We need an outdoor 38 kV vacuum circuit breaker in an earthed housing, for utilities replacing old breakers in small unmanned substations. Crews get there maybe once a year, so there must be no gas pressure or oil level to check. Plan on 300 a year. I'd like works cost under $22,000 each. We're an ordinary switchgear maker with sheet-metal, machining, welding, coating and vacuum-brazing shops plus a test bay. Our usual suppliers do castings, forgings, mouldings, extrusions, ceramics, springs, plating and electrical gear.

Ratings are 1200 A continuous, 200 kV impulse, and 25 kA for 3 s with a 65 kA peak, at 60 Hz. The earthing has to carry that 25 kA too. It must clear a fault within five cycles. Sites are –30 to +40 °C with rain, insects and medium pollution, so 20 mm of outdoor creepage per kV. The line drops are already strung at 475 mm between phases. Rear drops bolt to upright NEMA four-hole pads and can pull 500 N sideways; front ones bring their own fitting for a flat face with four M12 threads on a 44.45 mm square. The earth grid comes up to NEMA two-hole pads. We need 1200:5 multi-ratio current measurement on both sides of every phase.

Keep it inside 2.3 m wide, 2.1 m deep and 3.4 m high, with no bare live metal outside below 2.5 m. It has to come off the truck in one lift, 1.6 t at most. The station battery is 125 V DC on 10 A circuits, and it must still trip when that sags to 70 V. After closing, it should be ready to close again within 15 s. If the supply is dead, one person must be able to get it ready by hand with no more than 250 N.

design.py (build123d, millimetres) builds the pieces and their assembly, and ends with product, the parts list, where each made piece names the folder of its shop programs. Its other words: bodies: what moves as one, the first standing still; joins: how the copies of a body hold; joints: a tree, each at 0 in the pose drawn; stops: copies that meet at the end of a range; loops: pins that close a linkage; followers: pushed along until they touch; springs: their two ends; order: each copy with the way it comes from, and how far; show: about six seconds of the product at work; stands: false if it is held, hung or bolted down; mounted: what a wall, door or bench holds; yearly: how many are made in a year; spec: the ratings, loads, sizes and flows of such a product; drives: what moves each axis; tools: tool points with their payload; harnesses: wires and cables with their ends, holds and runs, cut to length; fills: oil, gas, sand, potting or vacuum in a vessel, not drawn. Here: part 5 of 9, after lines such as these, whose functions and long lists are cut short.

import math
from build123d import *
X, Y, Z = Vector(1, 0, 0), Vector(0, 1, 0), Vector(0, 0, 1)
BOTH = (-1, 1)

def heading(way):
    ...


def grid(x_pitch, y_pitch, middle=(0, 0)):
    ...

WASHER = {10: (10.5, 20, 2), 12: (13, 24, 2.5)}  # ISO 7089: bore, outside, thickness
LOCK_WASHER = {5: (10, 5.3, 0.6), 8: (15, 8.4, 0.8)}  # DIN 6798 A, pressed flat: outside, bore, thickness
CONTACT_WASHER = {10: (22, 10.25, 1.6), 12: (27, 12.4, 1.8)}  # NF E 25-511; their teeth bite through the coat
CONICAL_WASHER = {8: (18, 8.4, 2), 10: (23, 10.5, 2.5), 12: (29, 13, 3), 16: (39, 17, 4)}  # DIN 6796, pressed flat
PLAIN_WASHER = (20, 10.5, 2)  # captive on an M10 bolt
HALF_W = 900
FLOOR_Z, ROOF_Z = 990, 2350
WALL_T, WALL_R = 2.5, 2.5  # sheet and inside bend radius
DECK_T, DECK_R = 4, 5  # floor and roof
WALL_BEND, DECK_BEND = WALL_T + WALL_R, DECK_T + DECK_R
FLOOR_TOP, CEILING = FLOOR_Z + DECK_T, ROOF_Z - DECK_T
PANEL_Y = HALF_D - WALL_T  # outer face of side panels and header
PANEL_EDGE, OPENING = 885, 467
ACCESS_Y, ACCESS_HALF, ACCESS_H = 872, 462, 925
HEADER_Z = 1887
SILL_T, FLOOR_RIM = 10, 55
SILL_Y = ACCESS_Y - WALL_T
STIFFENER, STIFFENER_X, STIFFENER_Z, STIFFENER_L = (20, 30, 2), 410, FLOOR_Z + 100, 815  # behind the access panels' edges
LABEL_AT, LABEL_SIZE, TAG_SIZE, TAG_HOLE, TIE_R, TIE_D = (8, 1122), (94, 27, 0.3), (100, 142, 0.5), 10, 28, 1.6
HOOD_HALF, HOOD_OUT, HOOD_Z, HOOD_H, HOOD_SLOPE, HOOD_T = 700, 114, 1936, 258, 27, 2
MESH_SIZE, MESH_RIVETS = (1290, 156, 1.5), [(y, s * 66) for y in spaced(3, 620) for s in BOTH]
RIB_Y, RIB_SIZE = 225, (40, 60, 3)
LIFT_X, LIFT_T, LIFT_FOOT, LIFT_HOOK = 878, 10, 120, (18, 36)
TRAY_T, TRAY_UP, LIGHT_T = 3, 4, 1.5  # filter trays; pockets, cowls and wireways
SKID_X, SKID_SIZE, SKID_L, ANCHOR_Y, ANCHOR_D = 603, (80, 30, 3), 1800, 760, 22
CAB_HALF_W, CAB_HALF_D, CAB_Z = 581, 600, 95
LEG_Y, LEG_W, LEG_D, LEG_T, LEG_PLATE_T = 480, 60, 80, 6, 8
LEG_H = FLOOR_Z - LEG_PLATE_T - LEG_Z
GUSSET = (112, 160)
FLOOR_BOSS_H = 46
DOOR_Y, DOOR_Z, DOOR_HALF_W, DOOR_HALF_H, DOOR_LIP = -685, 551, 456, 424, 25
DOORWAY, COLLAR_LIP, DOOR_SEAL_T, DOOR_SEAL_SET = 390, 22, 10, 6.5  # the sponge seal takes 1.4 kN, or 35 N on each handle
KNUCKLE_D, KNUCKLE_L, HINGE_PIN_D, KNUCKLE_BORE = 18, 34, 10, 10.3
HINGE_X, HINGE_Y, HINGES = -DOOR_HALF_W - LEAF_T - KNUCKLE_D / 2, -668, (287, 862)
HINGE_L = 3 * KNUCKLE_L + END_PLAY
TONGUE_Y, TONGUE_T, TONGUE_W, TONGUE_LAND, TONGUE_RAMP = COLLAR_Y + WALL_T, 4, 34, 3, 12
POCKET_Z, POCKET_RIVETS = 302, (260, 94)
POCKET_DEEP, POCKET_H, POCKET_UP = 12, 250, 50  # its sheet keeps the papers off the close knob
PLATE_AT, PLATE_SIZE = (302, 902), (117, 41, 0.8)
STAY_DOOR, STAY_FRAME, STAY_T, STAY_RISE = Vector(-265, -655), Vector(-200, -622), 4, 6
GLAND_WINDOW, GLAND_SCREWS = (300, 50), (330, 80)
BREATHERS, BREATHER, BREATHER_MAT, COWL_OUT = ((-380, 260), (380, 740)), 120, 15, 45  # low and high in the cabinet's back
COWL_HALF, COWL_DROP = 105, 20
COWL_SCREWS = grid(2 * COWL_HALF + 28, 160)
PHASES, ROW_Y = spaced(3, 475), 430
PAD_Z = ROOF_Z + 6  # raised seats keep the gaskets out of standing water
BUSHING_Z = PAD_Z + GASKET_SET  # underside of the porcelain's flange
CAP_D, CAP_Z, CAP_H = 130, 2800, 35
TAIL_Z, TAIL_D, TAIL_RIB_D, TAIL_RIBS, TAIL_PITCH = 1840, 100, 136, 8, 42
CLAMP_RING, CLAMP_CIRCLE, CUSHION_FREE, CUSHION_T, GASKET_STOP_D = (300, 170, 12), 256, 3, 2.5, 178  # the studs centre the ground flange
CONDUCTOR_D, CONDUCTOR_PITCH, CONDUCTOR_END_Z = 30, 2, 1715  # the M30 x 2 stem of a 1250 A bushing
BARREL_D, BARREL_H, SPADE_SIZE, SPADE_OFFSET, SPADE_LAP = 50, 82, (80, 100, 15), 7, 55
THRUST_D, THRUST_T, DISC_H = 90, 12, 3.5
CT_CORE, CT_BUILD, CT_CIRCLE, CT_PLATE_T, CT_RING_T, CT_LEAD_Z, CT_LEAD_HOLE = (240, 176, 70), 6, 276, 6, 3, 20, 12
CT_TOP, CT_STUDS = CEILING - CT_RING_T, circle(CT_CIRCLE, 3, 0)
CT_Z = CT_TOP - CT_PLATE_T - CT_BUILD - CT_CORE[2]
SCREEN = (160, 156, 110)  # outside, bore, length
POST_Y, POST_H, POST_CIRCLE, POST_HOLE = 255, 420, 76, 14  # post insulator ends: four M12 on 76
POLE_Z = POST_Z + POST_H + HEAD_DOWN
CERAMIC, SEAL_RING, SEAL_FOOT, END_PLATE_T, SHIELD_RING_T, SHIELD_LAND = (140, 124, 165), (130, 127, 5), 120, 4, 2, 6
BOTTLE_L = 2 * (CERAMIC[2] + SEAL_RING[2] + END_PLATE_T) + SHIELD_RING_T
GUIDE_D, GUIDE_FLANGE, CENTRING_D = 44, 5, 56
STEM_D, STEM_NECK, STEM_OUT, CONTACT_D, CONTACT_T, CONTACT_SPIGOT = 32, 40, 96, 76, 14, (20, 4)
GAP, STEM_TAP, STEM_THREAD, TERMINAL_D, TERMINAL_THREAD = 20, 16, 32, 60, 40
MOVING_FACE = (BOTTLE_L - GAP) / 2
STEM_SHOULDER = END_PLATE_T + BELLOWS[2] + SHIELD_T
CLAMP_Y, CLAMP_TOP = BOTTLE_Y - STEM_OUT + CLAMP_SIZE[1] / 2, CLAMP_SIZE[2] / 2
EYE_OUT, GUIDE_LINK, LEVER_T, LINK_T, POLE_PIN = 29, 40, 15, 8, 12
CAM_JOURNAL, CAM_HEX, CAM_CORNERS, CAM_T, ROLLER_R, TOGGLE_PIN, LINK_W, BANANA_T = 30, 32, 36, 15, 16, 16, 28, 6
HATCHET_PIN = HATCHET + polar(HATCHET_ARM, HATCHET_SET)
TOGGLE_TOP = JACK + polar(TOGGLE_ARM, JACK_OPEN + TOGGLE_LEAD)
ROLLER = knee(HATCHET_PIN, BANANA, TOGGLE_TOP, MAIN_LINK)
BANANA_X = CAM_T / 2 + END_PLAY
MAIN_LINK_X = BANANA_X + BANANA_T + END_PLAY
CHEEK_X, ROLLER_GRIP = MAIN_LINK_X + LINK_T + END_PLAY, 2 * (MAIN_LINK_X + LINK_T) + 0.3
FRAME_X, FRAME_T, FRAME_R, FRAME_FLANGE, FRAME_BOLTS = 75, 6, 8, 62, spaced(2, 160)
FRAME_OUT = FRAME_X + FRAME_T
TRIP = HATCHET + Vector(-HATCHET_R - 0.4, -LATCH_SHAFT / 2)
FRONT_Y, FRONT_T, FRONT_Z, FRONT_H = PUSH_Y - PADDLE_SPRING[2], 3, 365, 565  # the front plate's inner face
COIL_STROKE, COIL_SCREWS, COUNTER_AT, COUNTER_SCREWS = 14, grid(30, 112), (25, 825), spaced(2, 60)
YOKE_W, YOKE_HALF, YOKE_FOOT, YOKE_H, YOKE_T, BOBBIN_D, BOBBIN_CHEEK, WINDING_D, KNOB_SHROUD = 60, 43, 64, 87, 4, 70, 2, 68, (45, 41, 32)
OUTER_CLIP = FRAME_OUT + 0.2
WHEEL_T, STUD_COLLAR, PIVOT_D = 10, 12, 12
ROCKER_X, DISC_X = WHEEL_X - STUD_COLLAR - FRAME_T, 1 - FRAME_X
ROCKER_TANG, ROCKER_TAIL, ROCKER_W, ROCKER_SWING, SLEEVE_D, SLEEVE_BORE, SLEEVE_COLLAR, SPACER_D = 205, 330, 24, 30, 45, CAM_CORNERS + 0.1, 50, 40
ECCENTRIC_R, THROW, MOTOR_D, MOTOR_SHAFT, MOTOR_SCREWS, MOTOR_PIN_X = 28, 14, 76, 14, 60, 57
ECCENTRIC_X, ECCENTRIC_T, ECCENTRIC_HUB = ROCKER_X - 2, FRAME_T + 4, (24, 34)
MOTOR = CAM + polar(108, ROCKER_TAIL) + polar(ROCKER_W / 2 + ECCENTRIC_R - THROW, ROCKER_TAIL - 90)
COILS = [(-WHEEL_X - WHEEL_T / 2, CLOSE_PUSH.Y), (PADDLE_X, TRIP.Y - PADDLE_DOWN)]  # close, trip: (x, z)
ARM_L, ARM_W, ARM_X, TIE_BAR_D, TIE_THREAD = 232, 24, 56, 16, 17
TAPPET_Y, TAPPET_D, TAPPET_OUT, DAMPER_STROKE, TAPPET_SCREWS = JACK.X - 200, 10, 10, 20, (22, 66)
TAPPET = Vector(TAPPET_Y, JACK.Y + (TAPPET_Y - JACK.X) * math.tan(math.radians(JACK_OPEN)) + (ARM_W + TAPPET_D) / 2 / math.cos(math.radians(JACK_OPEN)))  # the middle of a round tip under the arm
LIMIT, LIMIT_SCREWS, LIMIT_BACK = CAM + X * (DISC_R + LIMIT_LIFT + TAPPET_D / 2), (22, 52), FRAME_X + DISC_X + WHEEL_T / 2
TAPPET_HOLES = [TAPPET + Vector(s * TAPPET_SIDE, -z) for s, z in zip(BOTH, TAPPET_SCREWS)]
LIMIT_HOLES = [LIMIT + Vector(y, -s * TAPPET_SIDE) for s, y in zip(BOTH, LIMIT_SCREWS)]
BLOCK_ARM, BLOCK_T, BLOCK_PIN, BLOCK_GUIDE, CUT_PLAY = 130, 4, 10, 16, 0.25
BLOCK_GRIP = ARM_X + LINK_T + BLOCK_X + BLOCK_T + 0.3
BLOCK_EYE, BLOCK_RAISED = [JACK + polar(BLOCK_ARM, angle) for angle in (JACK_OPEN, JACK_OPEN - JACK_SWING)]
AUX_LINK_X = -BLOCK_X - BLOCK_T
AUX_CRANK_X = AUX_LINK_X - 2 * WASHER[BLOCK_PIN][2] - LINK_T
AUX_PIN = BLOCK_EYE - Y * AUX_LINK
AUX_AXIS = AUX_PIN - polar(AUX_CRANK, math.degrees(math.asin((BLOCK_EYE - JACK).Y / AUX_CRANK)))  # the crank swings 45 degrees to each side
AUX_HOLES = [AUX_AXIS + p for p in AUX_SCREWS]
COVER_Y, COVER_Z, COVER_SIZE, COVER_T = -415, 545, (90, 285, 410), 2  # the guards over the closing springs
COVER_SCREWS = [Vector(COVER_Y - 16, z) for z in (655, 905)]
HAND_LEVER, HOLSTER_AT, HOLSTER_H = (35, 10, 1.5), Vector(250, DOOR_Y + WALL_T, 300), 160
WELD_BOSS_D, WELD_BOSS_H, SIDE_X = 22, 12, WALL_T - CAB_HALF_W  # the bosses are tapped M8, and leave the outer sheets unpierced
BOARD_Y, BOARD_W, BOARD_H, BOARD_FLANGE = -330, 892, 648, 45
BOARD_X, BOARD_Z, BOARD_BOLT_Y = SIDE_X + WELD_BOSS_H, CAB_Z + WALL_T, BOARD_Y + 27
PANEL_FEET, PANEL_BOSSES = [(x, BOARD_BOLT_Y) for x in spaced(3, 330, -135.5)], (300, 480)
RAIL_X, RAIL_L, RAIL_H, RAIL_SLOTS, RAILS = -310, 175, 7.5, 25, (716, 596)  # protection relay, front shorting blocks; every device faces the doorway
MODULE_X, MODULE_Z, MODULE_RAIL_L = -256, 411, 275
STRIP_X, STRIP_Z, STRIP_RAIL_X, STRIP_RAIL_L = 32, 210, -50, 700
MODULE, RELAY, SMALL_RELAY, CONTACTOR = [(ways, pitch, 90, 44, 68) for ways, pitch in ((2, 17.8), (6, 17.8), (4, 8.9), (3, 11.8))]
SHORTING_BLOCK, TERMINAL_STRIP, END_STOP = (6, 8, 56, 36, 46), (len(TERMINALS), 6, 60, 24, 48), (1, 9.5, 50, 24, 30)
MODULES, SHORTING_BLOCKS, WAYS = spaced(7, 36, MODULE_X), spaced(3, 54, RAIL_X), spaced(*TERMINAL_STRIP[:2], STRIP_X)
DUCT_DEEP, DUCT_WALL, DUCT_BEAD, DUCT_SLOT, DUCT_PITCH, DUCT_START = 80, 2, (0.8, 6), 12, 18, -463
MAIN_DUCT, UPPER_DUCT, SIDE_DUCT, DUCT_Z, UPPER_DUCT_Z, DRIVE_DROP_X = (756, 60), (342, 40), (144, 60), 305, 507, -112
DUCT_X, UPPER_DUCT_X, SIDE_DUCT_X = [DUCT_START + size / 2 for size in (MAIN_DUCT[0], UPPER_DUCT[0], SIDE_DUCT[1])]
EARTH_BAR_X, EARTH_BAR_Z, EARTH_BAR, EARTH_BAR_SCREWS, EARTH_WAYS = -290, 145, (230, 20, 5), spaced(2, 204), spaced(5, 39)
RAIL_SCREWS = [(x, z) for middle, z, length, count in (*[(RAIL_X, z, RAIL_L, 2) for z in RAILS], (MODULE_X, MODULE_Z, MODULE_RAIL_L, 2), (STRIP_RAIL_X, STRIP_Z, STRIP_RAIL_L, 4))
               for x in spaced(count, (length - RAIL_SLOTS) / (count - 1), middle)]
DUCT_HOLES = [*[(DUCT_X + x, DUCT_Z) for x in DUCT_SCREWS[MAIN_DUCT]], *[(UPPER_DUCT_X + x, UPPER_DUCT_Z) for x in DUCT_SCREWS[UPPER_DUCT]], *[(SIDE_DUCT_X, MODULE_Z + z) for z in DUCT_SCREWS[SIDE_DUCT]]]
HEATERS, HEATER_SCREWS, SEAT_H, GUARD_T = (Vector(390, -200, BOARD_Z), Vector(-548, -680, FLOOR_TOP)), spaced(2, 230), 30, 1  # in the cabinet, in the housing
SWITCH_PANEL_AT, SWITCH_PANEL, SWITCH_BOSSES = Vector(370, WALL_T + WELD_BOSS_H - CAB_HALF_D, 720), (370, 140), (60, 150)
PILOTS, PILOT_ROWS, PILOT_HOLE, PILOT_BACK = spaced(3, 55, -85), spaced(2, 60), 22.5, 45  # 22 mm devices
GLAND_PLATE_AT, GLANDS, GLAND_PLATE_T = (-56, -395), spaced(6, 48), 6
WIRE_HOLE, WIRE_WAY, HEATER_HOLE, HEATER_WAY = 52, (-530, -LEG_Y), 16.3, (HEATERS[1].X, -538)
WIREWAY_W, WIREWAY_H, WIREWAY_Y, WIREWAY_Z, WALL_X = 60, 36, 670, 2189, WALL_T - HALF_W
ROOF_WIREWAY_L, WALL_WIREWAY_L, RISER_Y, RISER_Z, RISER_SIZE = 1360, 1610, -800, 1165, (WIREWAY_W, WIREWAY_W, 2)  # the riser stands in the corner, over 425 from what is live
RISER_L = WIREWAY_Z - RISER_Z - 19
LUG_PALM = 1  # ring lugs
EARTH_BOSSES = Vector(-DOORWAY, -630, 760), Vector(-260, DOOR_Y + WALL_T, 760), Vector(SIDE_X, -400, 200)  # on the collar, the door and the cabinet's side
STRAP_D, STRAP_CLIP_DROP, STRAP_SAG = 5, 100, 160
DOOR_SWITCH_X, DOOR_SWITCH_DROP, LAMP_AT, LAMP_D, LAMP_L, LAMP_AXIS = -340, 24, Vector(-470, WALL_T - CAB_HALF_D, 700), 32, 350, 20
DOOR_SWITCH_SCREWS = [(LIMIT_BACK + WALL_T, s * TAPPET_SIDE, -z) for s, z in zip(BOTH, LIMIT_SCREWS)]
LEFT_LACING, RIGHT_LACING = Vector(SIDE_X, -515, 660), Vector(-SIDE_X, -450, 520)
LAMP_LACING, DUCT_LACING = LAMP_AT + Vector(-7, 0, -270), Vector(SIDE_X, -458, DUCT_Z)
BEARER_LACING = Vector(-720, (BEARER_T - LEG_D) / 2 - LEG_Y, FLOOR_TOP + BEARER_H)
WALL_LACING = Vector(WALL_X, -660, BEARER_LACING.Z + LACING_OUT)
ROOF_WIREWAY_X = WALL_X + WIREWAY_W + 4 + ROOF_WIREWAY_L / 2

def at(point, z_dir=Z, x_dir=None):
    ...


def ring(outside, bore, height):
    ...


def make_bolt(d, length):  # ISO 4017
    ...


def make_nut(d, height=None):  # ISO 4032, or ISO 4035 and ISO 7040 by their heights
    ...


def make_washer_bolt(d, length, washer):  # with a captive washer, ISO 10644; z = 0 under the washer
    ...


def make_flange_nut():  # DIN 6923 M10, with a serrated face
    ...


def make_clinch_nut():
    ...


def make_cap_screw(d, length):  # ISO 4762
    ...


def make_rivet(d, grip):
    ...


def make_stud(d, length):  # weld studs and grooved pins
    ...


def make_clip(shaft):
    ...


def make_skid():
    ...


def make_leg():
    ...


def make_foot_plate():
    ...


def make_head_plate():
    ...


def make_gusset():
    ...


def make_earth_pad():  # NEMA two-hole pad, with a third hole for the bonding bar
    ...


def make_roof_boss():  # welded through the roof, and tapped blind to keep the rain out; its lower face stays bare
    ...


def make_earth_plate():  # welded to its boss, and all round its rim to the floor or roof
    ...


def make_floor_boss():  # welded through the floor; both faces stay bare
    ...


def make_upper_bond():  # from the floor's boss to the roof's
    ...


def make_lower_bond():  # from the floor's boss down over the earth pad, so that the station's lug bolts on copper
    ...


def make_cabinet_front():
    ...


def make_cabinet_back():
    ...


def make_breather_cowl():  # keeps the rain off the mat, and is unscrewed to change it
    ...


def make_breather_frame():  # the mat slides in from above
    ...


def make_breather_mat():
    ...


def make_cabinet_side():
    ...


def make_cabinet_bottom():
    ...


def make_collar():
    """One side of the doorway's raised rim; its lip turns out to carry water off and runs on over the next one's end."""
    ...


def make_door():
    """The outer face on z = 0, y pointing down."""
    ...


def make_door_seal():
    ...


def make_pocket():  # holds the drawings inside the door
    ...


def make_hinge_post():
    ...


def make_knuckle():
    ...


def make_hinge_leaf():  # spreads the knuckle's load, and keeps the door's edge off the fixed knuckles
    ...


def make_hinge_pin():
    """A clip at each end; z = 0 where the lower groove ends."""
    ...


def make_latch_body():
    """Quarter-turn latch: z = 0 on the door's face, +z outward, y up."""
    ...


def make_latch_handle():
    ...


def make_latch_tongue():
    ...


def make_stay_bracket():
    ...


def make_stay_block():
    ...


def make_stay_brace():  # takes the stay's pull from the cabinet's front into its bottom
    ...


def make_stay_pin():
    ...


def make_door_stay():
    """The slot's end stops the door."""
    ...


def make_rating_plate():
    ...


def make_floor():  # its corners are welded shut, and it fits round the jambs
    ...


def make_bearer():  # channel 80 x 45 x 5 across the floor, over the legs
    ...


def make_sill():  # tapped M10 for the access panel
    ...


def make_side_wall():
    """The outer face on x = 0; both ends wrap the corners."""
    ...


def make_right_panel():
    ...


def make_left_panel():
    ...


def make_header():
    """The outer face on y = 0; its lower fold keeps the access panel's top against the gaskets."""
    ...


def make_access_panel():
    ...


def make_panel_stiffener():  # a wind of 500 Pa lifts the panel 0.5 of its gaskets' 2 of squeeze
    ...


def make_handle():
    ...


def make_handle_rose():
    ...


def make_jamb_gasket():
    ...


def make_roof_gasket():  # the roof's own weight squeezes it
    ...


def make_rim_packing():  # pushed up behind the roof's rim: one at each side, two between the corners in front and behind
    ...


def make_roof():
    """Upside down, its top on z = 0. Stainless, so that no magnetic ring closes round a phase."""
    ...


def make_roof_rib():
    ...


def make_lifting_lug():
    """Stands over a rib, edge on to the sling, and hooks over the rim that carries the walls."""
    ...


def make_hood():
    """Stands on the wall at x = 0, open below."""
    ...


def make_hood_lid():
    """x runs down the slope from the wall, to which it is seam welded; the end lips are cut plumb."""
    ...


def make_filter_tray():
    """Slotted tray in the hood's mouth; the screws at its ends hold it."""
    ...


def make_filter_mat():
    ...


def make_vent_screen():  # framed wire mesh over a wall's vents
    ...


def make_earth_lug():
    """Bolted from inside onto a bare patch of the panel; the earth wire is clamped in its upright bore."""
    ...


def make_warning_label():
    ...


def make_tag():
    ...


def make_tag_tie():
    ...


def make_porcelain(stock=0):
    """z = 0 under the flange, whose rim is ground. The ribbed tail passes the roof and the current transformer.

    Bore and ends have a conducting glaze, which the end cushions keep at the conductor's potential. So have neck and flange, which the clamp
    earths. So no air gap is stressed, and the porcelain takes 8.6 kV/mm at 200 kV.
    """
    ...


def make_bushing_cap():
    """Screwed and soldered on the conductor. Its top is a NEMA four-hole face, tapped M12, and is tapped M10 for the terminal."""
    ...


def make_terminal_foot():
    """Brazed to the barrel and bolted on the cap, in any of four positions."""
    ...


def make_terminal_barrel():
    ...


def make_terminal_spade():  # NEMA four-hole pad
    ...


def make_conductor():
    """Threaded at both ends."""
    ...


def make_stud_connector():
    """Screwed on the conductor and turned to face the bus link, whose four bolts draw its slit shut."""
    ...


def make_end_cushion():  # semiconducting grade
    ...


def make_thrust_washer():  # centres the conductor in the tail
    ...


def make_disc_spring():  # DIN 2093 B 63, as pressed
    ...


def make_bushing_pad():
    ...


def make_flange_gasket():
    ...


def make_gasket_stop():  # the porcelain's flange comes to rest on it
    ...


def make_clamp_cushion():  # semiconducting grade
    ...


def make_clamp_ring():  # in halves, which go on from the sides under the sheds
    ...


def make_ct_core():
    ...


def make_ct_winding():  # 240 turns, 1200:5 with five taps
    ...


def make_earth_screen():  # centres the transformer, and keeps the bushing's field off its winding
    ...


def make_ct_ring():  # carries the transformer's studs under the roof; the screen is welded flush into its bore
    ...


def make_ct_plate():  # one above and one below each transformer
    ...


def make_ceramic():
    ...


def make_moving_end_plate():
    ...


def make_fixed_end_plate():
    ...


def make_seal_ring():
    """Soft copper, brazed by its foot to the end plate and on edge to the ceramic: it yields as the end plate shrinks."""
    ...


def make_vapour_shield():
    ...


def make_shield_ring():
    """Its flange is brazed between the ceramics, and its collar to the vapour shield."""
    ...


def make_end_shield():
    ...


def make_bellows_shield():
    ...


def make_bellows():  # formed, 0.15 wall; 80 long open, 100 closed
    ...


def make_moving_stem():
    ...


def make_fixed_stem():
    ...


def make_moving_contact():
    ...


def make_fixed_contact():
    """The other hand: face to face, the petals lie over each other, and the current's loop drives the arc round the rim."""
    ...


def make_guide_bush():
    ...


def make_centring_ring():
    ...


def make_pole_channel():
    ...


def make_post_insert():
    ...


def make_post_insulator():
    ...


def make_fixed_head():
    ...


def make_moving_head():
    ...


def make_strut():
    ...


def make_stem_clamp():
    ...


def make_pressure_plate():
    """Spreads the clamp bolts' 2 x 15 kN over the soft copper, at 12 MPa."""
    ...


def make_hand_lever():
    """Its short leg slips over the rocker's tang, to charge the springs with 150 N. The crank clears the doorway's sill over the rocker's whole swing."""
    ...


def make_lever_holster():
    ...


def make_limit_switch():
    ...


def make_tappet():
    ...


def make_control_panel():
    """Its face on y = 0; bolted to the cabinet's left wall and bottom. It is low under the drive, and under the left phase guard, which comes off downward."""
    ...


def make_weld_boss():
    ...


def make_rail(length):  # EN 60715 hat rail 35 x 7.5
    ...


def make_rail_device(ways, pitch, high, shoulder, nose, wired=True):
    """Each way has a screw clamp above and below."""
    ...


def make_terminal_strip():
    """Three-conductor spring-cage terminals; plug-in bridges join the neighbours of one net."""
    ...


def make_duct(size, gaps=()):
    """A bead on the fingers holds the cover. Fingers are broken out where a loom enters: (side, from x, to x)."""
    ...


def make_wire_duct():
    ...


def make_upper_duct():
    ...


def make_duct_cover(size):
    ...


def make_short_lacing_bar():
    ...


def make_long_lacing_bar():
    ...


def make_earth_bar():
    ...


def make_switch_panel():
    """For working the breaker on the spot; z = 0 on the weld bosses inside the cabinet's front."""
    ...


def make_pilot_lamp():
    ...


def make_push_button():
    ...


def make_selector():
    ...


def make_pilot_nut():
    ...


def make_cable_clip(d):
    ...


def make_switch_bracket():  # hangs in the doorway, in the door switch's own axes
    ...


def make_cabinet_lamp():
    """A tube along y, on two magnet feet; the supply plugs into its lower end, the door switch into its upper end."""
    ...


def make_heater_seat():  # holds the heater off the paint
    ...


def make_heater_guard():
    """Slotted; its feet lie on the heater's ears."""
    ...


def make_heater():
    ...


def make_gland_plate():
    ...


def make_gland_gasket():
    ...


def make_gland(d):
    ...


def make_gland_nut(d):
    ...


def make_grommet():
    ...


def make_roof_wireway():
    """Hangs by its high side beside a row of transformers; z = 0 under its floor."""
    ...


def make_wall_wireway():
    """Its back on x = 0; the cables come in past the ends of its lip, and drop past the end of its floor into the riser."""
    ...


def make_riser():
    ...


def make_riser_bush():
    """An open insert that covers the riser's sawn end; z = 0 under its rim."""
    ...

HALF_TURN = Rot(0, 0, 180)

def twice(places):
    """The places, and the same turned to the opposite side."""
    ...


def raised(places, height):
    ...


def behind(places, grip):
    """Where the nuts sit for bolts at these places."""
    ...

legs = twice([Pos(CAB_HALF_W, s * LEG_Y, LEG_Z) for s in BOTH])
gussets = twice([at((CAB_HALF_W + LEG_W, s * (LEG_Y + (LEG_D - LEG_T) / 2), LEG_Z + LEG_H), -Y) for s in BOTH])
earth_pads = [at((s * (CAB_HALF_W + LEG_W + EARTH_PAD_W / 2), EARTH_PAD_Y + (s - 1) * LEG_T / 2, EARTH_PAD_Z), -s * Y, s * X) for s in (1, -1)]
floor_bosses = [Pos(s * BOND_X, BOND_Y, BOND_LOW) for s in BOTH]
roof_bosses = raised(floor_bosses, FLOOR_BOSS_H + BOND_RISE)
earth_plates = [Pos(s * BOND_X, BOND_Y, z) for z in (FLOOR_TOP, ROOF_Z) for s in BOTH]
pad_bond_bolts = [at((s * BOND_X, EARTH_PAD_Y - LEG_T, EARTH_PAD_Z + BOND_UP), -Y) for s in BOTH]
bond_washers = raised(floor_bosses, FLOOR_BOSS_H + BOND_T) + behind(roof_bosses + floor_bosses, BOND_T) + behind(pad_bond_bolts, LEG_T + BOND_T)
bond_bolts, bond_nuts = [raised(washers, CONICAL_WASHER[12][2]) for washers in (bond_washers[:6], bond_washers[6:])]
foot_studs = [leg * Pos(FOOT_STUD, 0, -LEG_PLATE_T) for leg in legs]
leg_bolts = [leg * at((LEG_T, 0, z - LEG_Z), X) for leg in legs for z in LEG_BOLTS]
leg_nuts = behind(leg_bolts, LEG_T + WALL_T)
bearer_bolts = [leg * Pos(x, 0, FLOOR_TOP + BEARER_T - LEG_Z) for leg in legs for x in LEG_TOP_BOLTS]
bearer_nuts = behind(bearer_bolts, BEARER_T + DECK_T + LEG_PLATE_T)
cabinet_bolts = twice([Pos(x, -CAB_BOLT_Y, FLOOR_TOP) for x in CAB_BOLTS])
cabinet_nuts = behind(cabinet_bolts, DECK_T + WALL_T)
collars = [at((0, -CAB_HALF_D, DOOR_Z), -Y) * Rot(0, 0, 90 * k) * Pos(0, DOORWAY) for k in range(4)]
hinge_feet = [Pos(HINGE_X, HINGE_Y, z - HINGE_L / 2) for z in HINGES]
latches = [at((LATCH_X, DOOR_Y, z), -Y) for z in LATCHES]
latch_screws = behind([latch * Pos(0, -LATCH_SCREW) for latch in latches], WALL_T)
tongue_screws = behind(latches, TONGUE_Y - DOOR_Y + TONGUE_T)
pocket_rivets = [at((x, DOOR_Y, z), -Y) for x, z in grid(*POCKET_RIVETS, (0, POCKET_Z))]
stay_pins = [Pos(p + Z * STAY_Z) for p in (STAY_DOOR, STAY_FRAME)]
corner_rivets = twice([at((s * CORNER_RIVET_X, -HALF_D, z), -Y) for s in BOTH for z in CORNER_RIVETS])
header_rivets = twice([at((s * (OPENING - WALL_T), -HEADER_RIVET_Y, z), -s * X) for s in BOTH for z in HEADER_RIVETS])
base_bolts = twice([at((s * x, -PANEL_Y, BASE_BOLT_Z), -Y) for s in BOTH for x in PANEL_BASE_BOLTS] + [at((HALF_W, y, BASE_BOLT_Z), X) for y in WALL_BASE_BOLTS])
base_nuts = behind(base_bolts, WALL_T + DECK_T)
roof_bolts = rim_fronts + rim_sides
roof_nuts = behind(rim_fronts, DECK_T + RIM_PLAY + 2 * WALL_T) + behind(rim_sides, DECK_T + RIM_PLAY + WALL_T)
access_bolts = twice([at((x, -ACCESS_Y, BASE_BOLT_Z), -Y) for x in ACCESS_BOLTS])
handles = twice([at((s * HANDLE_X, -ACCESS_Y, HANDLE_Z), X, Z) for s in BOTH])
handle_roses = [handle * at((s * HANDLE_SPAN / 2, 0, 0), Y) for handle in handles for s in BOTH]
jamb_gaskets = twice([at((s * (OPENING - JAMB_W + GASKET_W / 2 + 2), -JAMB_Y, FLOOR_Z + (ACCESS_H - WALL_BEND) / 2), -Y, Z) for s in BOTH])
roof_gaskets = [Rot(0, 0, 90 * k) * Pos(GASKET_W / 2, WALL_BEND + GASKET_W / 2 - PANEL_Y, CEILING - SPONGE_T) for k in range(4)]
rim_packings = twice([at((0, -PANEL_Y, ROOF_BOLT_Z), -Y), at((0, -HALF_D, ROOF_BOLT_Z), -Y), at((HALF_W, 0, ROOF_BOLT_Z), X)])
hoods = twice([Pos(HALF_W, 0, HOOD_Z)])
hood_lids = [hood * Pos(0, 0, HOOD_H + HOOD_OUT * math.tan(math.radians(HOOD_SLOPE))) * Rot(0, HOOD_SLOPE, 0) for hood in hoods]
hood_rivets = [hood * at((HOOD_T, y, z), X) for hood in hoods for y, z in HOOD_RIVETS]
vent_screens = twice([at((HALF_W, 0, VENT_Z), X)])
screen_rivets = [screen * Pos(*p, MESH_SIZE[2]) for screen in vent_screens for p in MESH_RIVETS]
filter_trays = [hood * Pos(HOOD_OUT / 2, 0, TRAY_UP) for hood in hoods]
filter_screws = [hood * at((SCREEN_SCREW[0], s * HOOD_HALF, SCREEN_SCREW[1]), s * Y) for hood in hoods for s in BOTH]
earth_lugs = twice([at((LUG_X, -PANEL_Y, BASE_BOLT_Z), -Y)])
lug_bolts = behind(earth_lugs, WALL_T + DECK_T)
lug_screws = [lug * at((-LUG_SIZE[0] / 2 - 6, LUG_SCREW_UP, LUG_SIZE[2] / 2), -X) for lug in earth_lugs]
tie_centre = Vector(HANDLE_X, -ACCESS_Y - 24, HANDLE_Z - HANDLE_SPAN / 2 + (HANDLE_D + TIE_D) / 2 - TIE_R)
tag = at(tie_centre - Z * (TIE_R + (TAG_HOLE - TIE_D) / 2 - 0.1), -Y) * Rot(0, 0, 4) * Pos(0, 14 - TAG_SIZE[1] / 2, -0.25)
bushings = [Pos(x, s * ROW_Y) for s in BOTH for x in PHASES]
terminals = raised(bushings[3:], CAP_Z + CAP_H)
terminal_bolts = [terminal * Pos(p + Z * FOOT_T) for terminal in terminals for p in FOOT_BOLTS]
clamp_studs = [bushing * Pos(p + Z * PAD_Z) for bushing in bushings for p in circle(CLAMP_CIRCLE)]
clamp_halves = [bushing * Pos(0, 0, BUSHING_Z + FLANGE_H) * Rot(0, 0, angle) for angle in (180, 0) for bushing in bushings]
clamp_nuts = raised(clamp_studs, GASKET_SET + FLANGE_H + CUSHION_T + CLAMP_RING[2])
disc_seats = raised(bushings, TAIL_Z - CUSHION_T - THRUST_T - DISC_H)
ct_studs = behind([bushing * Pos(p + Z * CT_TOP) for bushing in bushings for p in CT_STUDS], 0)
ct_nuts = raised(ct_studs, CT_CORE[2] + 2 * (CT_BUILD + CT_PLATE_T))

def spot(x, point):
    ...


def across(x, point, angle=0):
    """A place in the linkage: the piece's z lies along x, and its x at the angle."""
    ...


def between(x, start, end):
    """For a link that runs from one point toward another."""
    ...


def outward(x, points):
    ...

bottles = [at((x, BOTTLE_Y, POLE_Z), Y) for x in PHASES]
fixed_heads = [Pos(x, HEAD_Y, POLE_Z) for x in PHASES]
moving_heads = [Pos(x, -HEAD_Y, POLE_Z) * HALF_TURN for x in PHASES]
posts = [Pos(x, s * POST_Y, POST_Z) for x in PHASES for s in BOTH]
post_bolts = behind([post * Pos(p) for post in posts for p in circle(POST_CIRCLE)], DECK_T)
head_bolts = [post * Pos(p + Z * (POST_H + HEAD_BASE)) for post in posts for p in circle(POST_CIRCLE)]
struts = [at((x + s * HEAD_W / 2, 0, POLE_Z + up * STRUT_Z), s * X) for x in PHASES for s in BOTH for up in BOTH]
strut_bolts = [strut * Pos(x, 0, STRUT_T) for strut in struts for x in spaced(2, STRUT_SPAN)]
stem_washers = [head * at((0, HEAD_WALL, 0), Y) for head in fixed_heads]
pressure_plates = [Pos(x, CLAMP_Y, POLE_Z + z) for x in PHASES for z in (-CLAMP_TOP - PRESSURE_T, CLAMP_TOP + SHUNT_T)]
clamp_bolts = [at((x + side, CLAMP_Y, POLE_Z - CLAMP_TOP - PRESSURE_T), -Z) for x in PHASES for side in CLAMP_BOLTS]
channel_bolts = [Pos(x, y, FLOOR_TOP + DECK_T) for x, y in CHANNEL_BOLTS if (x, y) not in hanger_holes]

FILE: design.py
motor_screws = [at(spot(FRAME_X, MOTOR + p), -X) for p in grid(MOTOR_SCREWS, MOTOR_SCREWS)]
eccentric_pin = across(MOTOR_PIN_X, MOTOR, ROCKER_TAIL - 90) * at((0, ECCENTRIC_HUB[0] / 2, 0), -Y)
toggle_clips = [across(x + 0.15, point) for x, point in ((CHEEK_X + LINK_T, TOGGLE_TOP), (MAIN_LINK_X + LINK_T, ROLLER), (BANANA_X + BANANA_T, HATCHET_PIN))]
toggle_clips += behind(toggle_clips[1:2], ROLLER_GRIP)
shaft_clips = outward(OUTER_CLIP, [TRIP])
coils = [at((x, FRONT_Y - FRONT_T, z), -Y) for x, z in COILS]
counter = at((COUNTER_AT[0], FRONT_Y - FRONT_T, COUNTER_AT[1]), -Y)
coil_screws = [place * Pos(*p, YOKE_T) for place in coils for p in COIL_SCREWS] + [counter * Pos(0, y, 3) for y in COUNTER_SCREWS]
damper, aux_switch, aux_crank = Pos(spot(ARM_X + LINK_T / 2, TAPPET)), across(-FRAME_X, AUX_AXIS), between(AUX_CRANK_X, AUX_AXIS, AUX_PIN)
aux_pins = [at(spot(x + 0.15, point), -X) for x, point in ((ARM_X + LINK_T, BLOCK_EYE), (AUX_LINK_X + BLOCK_T, AUX_PIN))]
aux_washers = [across(x + k * WASHER[BLOCK_PIN][2], point) for x, point in ((AUX_LINK_X + BLOCK_T, BLOCK_EYE), (AUX_CRANK_X + LINK_T, AUX_PIN)) for k in range(2)]
aux_clips = raised(aux_pins, BLOCK_GRIP) + [across(AUX_CRANK_X + LINK_T + 0.15, AUX_AXIS)]
limit_switch = at(spot(DISC_X + WHEEL_T / 2, LIMIT), -Y, -X)
switch_screws = [at(spot(s * FRAME_OUT, point), s * X) for s, holes in ((-1, AUX_HOLES), (1, TAPPET_HOLES), (-1, LIMIT_HOLES)) for point in holes]
block_pin = across(-ARM_X - LINK_T - 0.15, BLOCK_EYE)
guard_screws = outward(FRAME_OUT + COVER_T, COVER_SCREWS)
holster = at(HOLSTER_AT, Y)

panel_bolts = [Pos(x, y, BOARD_Z + WALL_T) for x, y in PANEL_FEET]
earth_bosses = [at(point, way, Z.cross(way)) for point, way in zip(EARTH_BOSSES, (X, Y, X))]
strap_lugs, strap_clips = raised(earth_bosses, WELD_BOSS_H), [boss * Pos(0, -STRAP_CLIP_DROP) * Rot(0, 0, 90) for boss in earth_bosses[:2]]
rails = [at((RAIL_X, BOARD_Y, z), -Y) for z in RAILS]
ducts = [at((DUCT_X, BOARD_Y, DUCT_Z), -Y), at((UPPER_DUCT_X, BOARD_Y, UPPER_DUCT_Z), -Y), at((SIDE_DUCT_X, BOARD_Y, MODULE_Z), -Y, Z)]
duct_covers, earth_bar = raised(ducts, DUCT_DEEP), at((EARTH_BAR_X, BOARD_Y, EARTH_BAR_Z), -Y)
bar_lugs = [earth_bar * Pos(EARTH_WAYS[0], 0, EARTH_BAR[2]), earth_bar * Pos(EARTH_WAYS[-1], 0, EARTH_BAR[2]) * HALF_TURN]
heaters = [Pos(point + Z * SEAT_H) for point in HEATERS]
switch_panel = at(SWITCH_PANEL_AT, Y)
panel_seats = [at((BOARD_X, BOARD_BOLT_Y, z), X) for z in PANEL_BOSSES] + [switch_panel * Pos(x, 0) for x in SWITCH_BOSSES]
pilots = [at(SWITCH_PANEL_AT + Vector(x, 0, z), -Y) for z in PILOT_ROWS for x in PILOTS]
long_lacing_bars, short_lacing_bars = [at(LEFT_LACING, Y, Z), at(RIGHT_LACING, -Y, Z)], [at(BEARER_LACING, -Y), at(WALL_LACING, -Z, Y), at(LAMP_LACING, -X, Z), at(DUCT_LACING, -Z, Y)]
riser = Pos(WALL_X + WIREWAY_W / 2, RISER_Y, RISER_Z)
door_switch = at((DOOR_SWITCH_X, DOOR_Y + WALL_T + TAPPET_D / 2, DOOR_Z + DOORWAY - DOOR_SWITCH_DROP), -Y)
bracket_screws = [door_switch * at(point, X) for point in DOOR_SWITCH_SCREWS]
breathers, cowls = [at((x, CAB_HALF_D, z), Y) for x, z in BREATHERS], [at((x, CAB_HALF_D, z - COWL_DROP), Y, -X) for x, z in BREATHERS]
cowl_screws = [cowl * Pos(*p, LIGHT_T) for cowl in cowls for p in COWL_SCREWS]
panel_screws = [at((x, BOARD_Y - 1, z), -Y) for x, z in RAIL_SCREWS] + [at((x, BOARD_Y - DUCT_WALL, z), -Y) for x, z in DUCT_HOLES]
gland_plate = at((*GLAND_PLATE_AT, CAB_Z - CUSHION_T), -Z)
glands = [gland_plate * Pos(x, 0, GLAND_PLATE_T) for x in GLANDS]


def on_rail(z, places):
    return [at((x, BOARD_Y - RAIL_H, z), -Y) for x in places]


def end_stops(z, first, first_device, last, last_device):
    """Against the first and the last device of a rail."""
    return on_rail(z, [x + s * (ways * pitch + END_STOP[1]) / 2 for s, x, (ways, pitch, *_) in ((-1, first, first_device), (1, last, last_device))])


rail_ends = [*end_stops(RAILS[0], RAIL_X, RELAY, RAIL_X, RELAY), *end_stops(RAILS[1], SHORTING_BLOCKS[0], SHORTING_BLOCK, SHORTING_BLOCKS[-1], SHORTING_BLOCK),
             *end_stops(MODULE_Z, MODULES[0], MODULE, MODULES[-1], CONTACTOR), *end_stops(STRIP_Z, SHORTING_BLOCKS[0], SHORTING_BLOCK, STRIP_X, TERMINAL_STRIP)]


def put(piece, places):
    return [place * piece for place in places]


if __name__ == "__main__":
    assembly = Compound(children=[
        *put(make_skid(), twice([Pos(SKID_X, 0, SKID_SIZE[1] / 2)])),  # Skid
        *put(make_stud(16, 30), foot_studs),  # Foot stud
        *put(make_nut(16), raised(foot_studs, LEG_PLATE_T)),  # Foot nut
        *put(make_leg(), [leg * Rot(0, 0, -90) for leg in legs]),  # Leg
        *put(make_foot_plate(), [leg * Pos(LEG_W / 2, 0, -LEG_PLATE_T) for leg in legs]),  # Foot plate
        *put(make_head_plate(), [leg * Pos((LEG_W + GUSSET[0]) / 2, 0, LEG_H) for leg in legs]),  # Head plate
        *put(make_gusset(), gussets),  # Gusset
        *put(make_earth_pad(), earth_pads),  # Earth pad
        *put(make_floor_boss(), floor_bosses),  # Floor boss
        *put(make_roof_boss(), roof_bosses),  # Roof boss
        *put(make_earth_plate(), earth_plates),  # Earth plate
        *put(make_upper_bond(), raised(floor_bosses, FLOOR_BOSS_H)),  # Upper bond
        *put(make_lower_bond(), floor_bosses),  # Lower bond
        *put(ring(*CONICAL_WASHER[12]), bond_washers),  # Bond washer
        *put(make_bolt(12, 35), bond_bolts + pad_bond_bolts),  # Bond bolt
        *put(make_nut(12), bond_nuts),  # Bond nut
        *put(make_bolt(12, 25), leg_bolts),  # Leg bolt
        *put(make_nut(12), leg_nuts),  # Leg nut
        Pos(0, -CAB_HALF_D, CAB_Z) * make_cabinet_front(),  # Cabinet front-1
        HALF_TURN * Pos(0, -CAB_HALF_D, CAB_Z) * make_cabinet_back(),  # Cabinet back-1
        *put(make_cabinet_side(), twice([Pos(CAB_HALF_W, 0, CAB_Z)])),  # Cabinet side
        Pos(0, 0, CAB_Z) * make_cabinet_bottom(),  # Cabinet bottom-1
        *put(make_breather_cowl(), cowls),  # Breather cowl
        *put(make_cap_screw(5, 8), cowl_screws),  # Cowl screw
        *put(make_breather_frame(), breathers),  # Breather frame
        *put(make_breather_mat(), breathers),  # Breather mat
        *put(make_collar(), collars),  # Collar
        at((0, DOOR_Y, DOOR_Z), Y) * make_door(),  # Door-1
        *put(make_door_seal(), [collar * Pos(COLLAR_LIP / 2 - 2, COLLAR_LIP / 2 + 2, -DOOR_Y - CAB_HALF_D - WALL_T - DOOR_SEAL_T) for collar in collars]),  # Door seal
        at((0, DOOR_Y + WALL_T, POCKET_Z + POCKET_UP), Y) * make_pocket(),  # Pocket-1
        *put(make_rivet(4, 4), pocket_rivets),  # Pocket rivet
        holster * make_lever_holster(),  # Lever holster-1
        holster * Pos(0, HOLSTER_H / 2 + LIGHT_T, HAND_LEVER[1] / 2 + 1) * Rot(0, 0, -90) * make_hand_lever(),  # Hand lever-1
        at((PLATE_AT[0], DOOR_Y, PLATE_AT[1]), -Y) * make_rating_plate(),  # Rating plate-1
        *put(make_hinge_post(), [at((HINGE_X, -CAB_HALF_D, z), -X, -Y) for z in HINGES]),  # Hinge post
        *put(make_knuckle(), hinge_feet + raised(hinge_feet, HINGE_L - KNUCKLE_L)),  # Frame knuckle
        *put(make_hinge_leaf(), [at((-DOOR_HALF_W, DOOR_Y + (DOOR_LIP + WALL_BEND) / 2, z), -X) for z in HINGES]),  # Hinge leaf
        *put(make_knuckle(), raised(hinge_feet, KNUCKLE_L)),  # Door knuckle
        *put(make_hinge_pin(), hinge_feet),  # Hinge pin
        *put(make_clip(HINGE_PIN_D), raised(hinge_feet, HINGE_L) + behind(hinge_feet, 0)),  # Hinge clip
        *put(make_latch_body(), latches),  # Latch body
        *put(make_latch_handle(), latches),  # Latch handle
        *put(make_cap_screw(5, 10), latch_screws),  # Latch screw
        *put(make_latch_tongue(), raised(latches, DOOR_Y - TONGUE_Y - TONGUE_T)),  # Latch tongue
        *put(make_bolt(6, 12), tongue_screws),  # Tongue screw
        stay_pins[0] * Pos(0, 0, -LEG_T) * make_stay_bracket(),  # Stay bracket-1
        Pos(STAY_FRAME + Z * (DOOR_Z - DOORWAY)) * make_stay_block(),  # Stay block-1
        at((STAY_FRAME.X + 10, WALL_T - CAB_HALF_D, BOARD_Z), X) * make_stay_brace(),  # Stay brace-1
        *put(make_stay_pin(), stay_pins),  # Stay pin
        stay_pins[0] * Pos(0, 0, STAY_RISE) * Rot(0, 0, heading(STAY_FRAME - STAY_DOOR)) * make_door_stay(),  # Door stay-1
        *put(make_clip(10), raised(stay_pins, STAY_RISE + STAY_T + 0.3)),  # Stay clip
        *put(make_weld_boss(), earth_bosses),  # Earth boss
        *put(ring(*LOCK_WASHER[8]), raised(strap_lugs, LUG_PALM)),  # Earth lock washer
        *put(make_bolt(8, 12), raised(strap_lugs, LUG_PALM + LOCK_WASHER[8][2])),  # Earth bolt
        *put(make_cable_clip(STRAP_D), strap_clips),  # Strap clip
        Pos(BOARD_X, BOARD_Y, BOARD_Z) * make_control_panel(),  # Control panel-1
        switch_panel * make_switch_panel(),  # Switch panel-1
        *put(make_bolt(8, 16), panel_bolts),  # Panel bolt
        *put(make_weld_boss(), raised(panel_seats, -WELD_BOSS_H)),  # Panel boss
        *put(make_bolt(8, 12), raised(panel_seats, WALL_T)),  # Boss bolt
        *put(make_nut(8), behind(panel_bolts, 2 * WALL_T)),  # Panel nut
        *put(make_rail(RAIL_L), rails),  # Rail
        at((MODULE_X, BOARD_Y, MODULE_Z), -Y) * make_rail(MODULE_RAIL_L),  # Breaker rail-1
        at((STRIP_RAIL_X, BOARD_Y, STRIP_Z), -Y) * make_rail(STRIP_RAIL_L),  # Terminal rail-1
        ducts[0] * make_wire_duct(),  # Wire duct-1
        ducts[1] * make_upper_duct(),  # Upper duct-1
        ducts[2] * make_duct(SIDE_DUCT),  # Side duct-1
        duct_covers[0] * make_duct_cover(MAIN_DUCT),  # Duct cover-1
        duct_covers[1] * make_duct_cover(UPPER_DUCT),  # Upper duct cover-1
        duct_covers[2] * make_duct_cover(SIDE_DUCT),  # Side duct cover-1
        *put(make_cap_screw(5, 8), panel_screws),  # Panel screw
        *put(make_rail_device(*SHORTING_BLOCK), on_rail(RAILS[1], SHORTING_BLOCKS) + on_rail(STRIP_Z, SHORTING_BLOCKS)),  # Shorting block
        *put(make_rail_device(*RELAY), on_rail(RAILS[0], [RAIL_X])),  # Protection relay
        *put(make_rail_device(*MODULE), on_rail(MODULE_Z, MODULES[:1] + MODULES[2:5])),  # Control breaker
        *put(make_rail_device(*MODULE), on_rail(MODULE_Z, MODULES[1:2])),  # Thermostat
        *put(make_rail_device(*SMALL_RELAY), on_rail(MODULE_Z, MODULES[5:6])),  # Anti-pump relay
        *put(make_rail_device(*CONTACTOR), on_rail(MODULE_Z, MODULES[6:])),  # Motor contactor
        *put(make_terminal_strip(), on_rail(STRIP_Z, [STRIP_X])),  # Terminal strip
        *put(make_rail_device(*END_STOP, wired=False), rail_ends),  # End stop
        earth_bar * make_earth_bar(),  # Earth bar-1
        *put(make_cap_screw(5, 10), [earth_bar * Pos(x, 0, EARTH_BAR[2]) for x in EARTH_BAR_SCREWS]),  # Earth bar screw
        *put(ring(*LOCK_WASHER[5]), raised(bar_lugs, LUG_PALM)),  # Bar lock washer
        *put(make_cap_screw(5, 6), raised(bar_lugs, LUG_PALM + LOCK_WASHER[5][2])),  # Bar lug screw
        *put(make_heater_seat(), raised(heaters, -SEAT_H)),  # Heater seat
        *put(make_heater(), heaters),  # Heater
        *put(make_heater_guard(), raised(heaters, 2)),  # Heater guard
        *put(make_cap_screw(5, 8), [heater * Pos(x, 0, 2 + GUARD_T) for heater in heaters for x in HEATER_SCREWS]),  # Heater screw
        pilots[0] * make_push_button(),  # Trip button-1
        pilots[1] * make_push_button(),  # Close button-1
        pilots[2] * make_selector(),  # Local selector-1
        pilots[3] * make_pilot_lamp(),  # Open lamp-1
        pilots[4] * make_pilot_lamp(),  # Closed lamp-1
        pilots[5] * make_pilot_lamp(),  # Charged lamp-1
        *put(make_pilot_nut(), behind(pilots, WALL_T)),  # Pilot nut
        *put(make_long_lacing_bar(), long_lacing_bars),  # Long lacing bar
        *put(make_short_lacing_bar(), short_lacing_bars),  # Short lacing bar
        door_switch * make_switch_bracket(),  # Switch bracket-1
        door_switch * make_limit_switch(),  # Door switch-1
        door_switch * make_tappet(),  # Door plunger-1
        *put(make_cap_screw(5, 12), bracket_screws),  # Bracket screw
        at(LAMP_AT, Y) * make_cabinet_lamp(),  # Cabinet lamp-1
        at((*GLAND_PLATE_AT, CAB_Z), -Z) * make_gland_gasket(),  # Gland gasket-1
        gland_plate * make_gland_plate(),  # Gland plate-1
        *put(make_bolt(6, 12), [Pos(*p, BOARD_Z) for p in grid(*GLAND_SCREWS, GLAND_PLATE_AT)]),  # Gland plate screw
        *put(make_gland(25), glands),  # Gland
        *put(make_gland_nut(25), behind(glands, GLAND_PLATE_T)),  # Gland nut
        Pos(0, 0, FLOOR_Z) * make_floor(),  # Floor-1
        *put(make_bearer(), twice([Pos(0, -LEG_Y, FLOOR_TOP)])),  # Bearer
        *put(make_sill(), twice([at((0, SILL_T - SILL_Y, FLOOR_Z + FLOOR_RIM / 2), -Y)])),  # Sill
        Pos(*WIRE_WAY, FLOOR_Z) * make_grommet(),  # Grommet-1
        Pos(*HEATER_WAY, FLOOR_TOP) * make_gland(16),  # Heater gland-1
        at((*HEATER_WAY, FLOOR_Z), -Z) * make_gland_nut(16),  # Heater gland nut-1
        *put(make_bolt(12, 35), bearer_bolts),  # Bearer bolt
        *put(make_nut(12), bearer_nuts),  # Bearer nut
        *put(make_bolt(10, 20), cabinet_bolts),  # Cabinet bolt
        *put(make_clinch_nut(), cabinet_nuts),  # Cabinet nut
        *put(make_side_wall(), twice([Pos(HALF_W, 0, FLOOR_Z)])),  # Side wall
        Pos(WALL_X, 0, WIREWAY_Z) * make_wall_wireway(),  # Wall wireway-1
        riser * make_riser(),  # Riser-1
        *put(make_riser_bush(), behind([riser], 0) + raised([riser], RISER_L)),  # Riser bush
        *put(make_left_panel(), twice([Pos(-OPENING, -PANEL_Y, FLOOR_Z)])),  # Left panel
        *put(make_right_panel(), twice([Pos(OPENING, -PANEL_Y, FLOOR_Z)])),  # Right panel
        *put(make_header(), twice([Pos(0, -PANEL_Y, HEADER_Z)])),  # Header
        *put(make_rivet(6, 2 * WALL_T), corner_rivets),  # Corner rivet
        *put(make_rivet(5, 2 * WALL_T), header_rivets),  # Header rivet
        *put(make_washer_bolt(10, 25, CONTACT_WASHER[10]), base_bolts),  # Base bolt

        *put(make_flange_nut(), base_nuts),  # Base nut
        *put(make_access_panel(), twice([Pos(0, -ACCESS_Y, FLOOR_Z)])),  # Access panel
        *put(make_panel_stiffener(), twice([Pos(s * STIFFENER_X, STIFFENER[1] / 2 - SILL_Y, STIFFENER_Z) for s in BOTH])),  # Panel stiffener
        *put(make_jamb_gasket(), jamb_gaskets),  # Jamb gasket
        *put(make_handle(), handles),  # Handle
        *put(make_handle_rose(), handle_roses),  # Handle rose
        *put(make_washer_bolt(10, 20, CONTACT_WASHER[10]), access_bolts),  # Access bolt
        at((LABEL_AT[0], -ACCESS_Y, LABEL_AT[1]), -Y) * make_warning_label(),  # Warning label-1
        at(tie_centre, (X - Y).normalized(), Z) * make_tag_tie(),  # Tag tie-1
        tag * make_tag(),  # Tag-1
        *put(make_earth_lug(), earth_lugs),  # Earth lug
        *put(make_washer_bolt(12, 20, CONTACT_WASHER[12]), lug_bolts),  # Lug bolt
        *put(make_bolt(8, 25), lug_screws),  # Lug screw
        *put(make_hood(), hoods),  # Hood
        *put(make_hood_lid(), hood_lids),  # Hood lid
        *put(make_rivet(6, WALL_T + HOOD_T), hood_rivets),  # Hood rivet
        *put(make_vent_screen(), vent_screens),  # Vent screen
        *put(make_rivet(4, WALL_T + MESH_SIZE[2]), screen_rivets),  # Screen rivet
        *put(make_filter_tray(), filter_trays),  # Filter tray
        *put(make_filter_mat(), raised(filter_trays, TRAY_T)),  # Filter mat
        *put(make_bolt(6, 10), filter_screws),  # Filter screw
        at((0, 0, ROOF_Z), -Z) * make_roof(),  # Roof-1
        *put(make_roof_rib(), twice([Pos(0, -RIB_Y, CEILING - RIB_SIZE[1] / 2)])),  # Roof rib
        *put(make_roof_wireway(), [at((ROOF_WIREWAY_X, s * WIREWAY_Y, WIREWAY_Z), Z, s * X) for s in BOTH]),  # Roof wireway
        *put(make_lifting_lug(), twice([at((LIFT_X, s * RIB_Y, ROOF_Z), -Y) for s in BOTH])),  # Lifting lug
        *put(make_rim_packing(), rim_packings),  # Rim packing
        *put(make_roof_gasket(), roof_gaskets),  # Roof gasket
        *put(make_washer_bolt(10, 25, CONTACT_WASHER[10]), roof_bolts),  # Roof bolt
        *put(make_clinch_nut(), roof_nuts),  # Roof nut
        *put(make_porcelain(), raised(bushings, BUSHING_Z)),  # Porcelain
        *put(make_bushing_cap(), raised(bushings, CAP_Z)),  # Bushing cap
        *put(make_conductor(), raised(bushings, CONDUCTOR_END_Z)),  # Conductor
        *put(make_end_cushion(), raised(bushings, CAP_Z - (CUSHION_T + CUSHION_FREE) / 2)),  # Cap gasket
        *put(make_end_cushion(), raised(bushings, TAIL_Z - (CUSHION_T + CUSHION_FREE) / 2)),  # Tail cushion
        *put(make_thrust_washer(), raised(bushings, TAIL_Z - CUSHION_T)),  # Thrust washer
        *put(make_disc_spring(), disc_seats + behind(disc_seats, 0)),  # Disc spring
        *put(make_nut(CONDUCTOR_D, 15), behind(disc_seats, DISC_H)),  # Conductor nut
        *put(make_stud_connector(), raised(bushings, CONDUCTOR_END_Z)),  # Stud connector
        *put(make_terminal_barrel(), terminals),  # Terminal barrel
        *put(make_terminal_spade(), [terminal * at((SPADE_OFFSET, 0, BARREL_H), X) for terminal in terminals]),  # Terminal spade
        *put(make_terminal_foot(), terminals),  # Terminal foot
        *put(make_washer_bolt(10, 30, CONICAL_WASHER[10]), terminal_bolts),  # Terminal bolt
        *put(make_bushing_pad(), raised(bushings, ROOF_Z)),  # Bushing pad
        *put(make_flange_gasket(), raised(bushings, PAD_Z)),  # Flange gasket
        *put(make_gasket_stop(), raised(bushings, PAD_Z)),  # Gasket stop
        *put(make_clamp_cushion(), clamp_halves),  # Clamp cushion
        *put(make_clamp_ring(), raised(clamp_halves, CUSHION_T)),  # Clamp ring
        *put(make_stud(12, 60), clamp_studs),  # Clamp stud
        *put(make_nut(12), clamp_nuts),  # Clamp nut
        *put(make_ct_core(), raised(bushings, CT_Z)),  # CT core
        *put(make_ct_winding(), raised([bushing * HALF_TURN for bushing in bushings[:3]] + bushings[3:], CT_Z)),  # CT winding
        *put(make_ct_ring(), raised(bushings, CT_TOP)),  # CT ring
        *put(make_earth_screen(), raised(bushings, CEILING - SCREEN[2])),  # Earth screen
        *put(make_ct_plate(), raised(bushings, CT_TOP - CT_PLATE_T) + raised(bushings, CT_Z - CT_BUILD - CT_PLATE_T)),  # CT plate
        *put(make_stud(10, 110), ct_studs),  # CT stud
        *put(make_nut(10), ct_nuts),  # CT nut
        *put(make_ceramic(), raised(bottles, END_PLATE_T + SEAL_RING[2]) + raised(bottles, (BOTTLE_L + SHIELD_RING_T) / 2)),  # Ceramic
        *put(make_seal_ring(), raised(bottles, END_PLATE_T) + behind(bottles, END_PLATE_T - BOTTLE_L)),  # Seal ring
        *put(make_moving_end_plate(), bottles),  # Moving end plate
        *put(make_fixed_end_plate(), raised(bottles, BOTTLE_L - END_PLATE_T)),  # Fixed end plate
        *put(make_vapour_shield(), behind(bottles, -BOTTLE_L / 2)),  # Vapour shield
        *put(make_shield_ring(), raised(bottles, (BOTTLE_L - SHIELD_RING_T) / 2)),  # Shield ring
        *put(make_end_shield(), raised(bottles, END_PLATE_T) + behind(bottles, END_PLATE_T - BOTTLE_L)),  # End shield
        *put(make_bellows(), raised(bottles, END_PLATE_T)),  # Bellows
        *put(make_bellows_shield(), behind(bottles, -STEM_SHOULDER)),  # Bellows shield
        *put(make_moving_stem(), bottles),  # Moving stem
        *put(make_fixed_stem(), raised(bottles, BOTTLE_L)),  # Fixed stem
        *put(make_moving_contact(), raised(bottles, MOVING_FACE - CONTACT_T)),  # Moving contact
        *put(make_fixed_contact(), behind(bottles, -MOVING_FACE - GAP - CONTACT_T)),  # Fixed contact
        *put(make_guide_bush(), bottles),  # Guide bush
        *put(make_centring_ring(), raised(bottles, -2 * GUIDE_FLANGE)),  # Centring ring
        *put(make_pole_channel(), [Pos(x, 0, FLOOR_TOP) for x in PHASES]),  # Pole channel
        *put(make_bolt(10, 20), channel_bolts),  # Channel bolt
        *put(make_nut(10), behind(channel_bolts, 2 * DECK_T)),  # Channel nut
        *put(make_post_insulator(), posts),  # Post insulator
        *put(make_post_insert(), posts + behind(posts, -POST_H)),  # Post insert
        *put(make_bolt(12, 25), post_bolts),  # Post bolt
        *put(make_bolt(12, 40), head_bolts),  # Head bolt
        *put(make_moving_head(), moving_heads),  # Moving head
        *put(make_fixed_head(), fixed_heads),  # Fixed head
        *put(ring(*CONICAL_WASHER[16]), stem_washers),  # Stem washer
        *put(make_bolt(16, 65), raised(stem_washers, CONICAL_WASHER[16][2])),  # Stem bolt
        *put(make_strut(), struts),  # Strut
        *put(make_washer_bolt(10, 30, PLAIN_WASHER), strut_bolts),  # Strut bolt
        *put(make_stem_clamp(), [Pos(x, CLAMP_Y, POLE_Z) for x in PHASES]),  # Stem clamp
        *put(make_pressure_plate(), pressure_plates),  # Pressure plate
        *put(make_bolt(8, 80), clamp_bolts),  # Stem clamp bolt
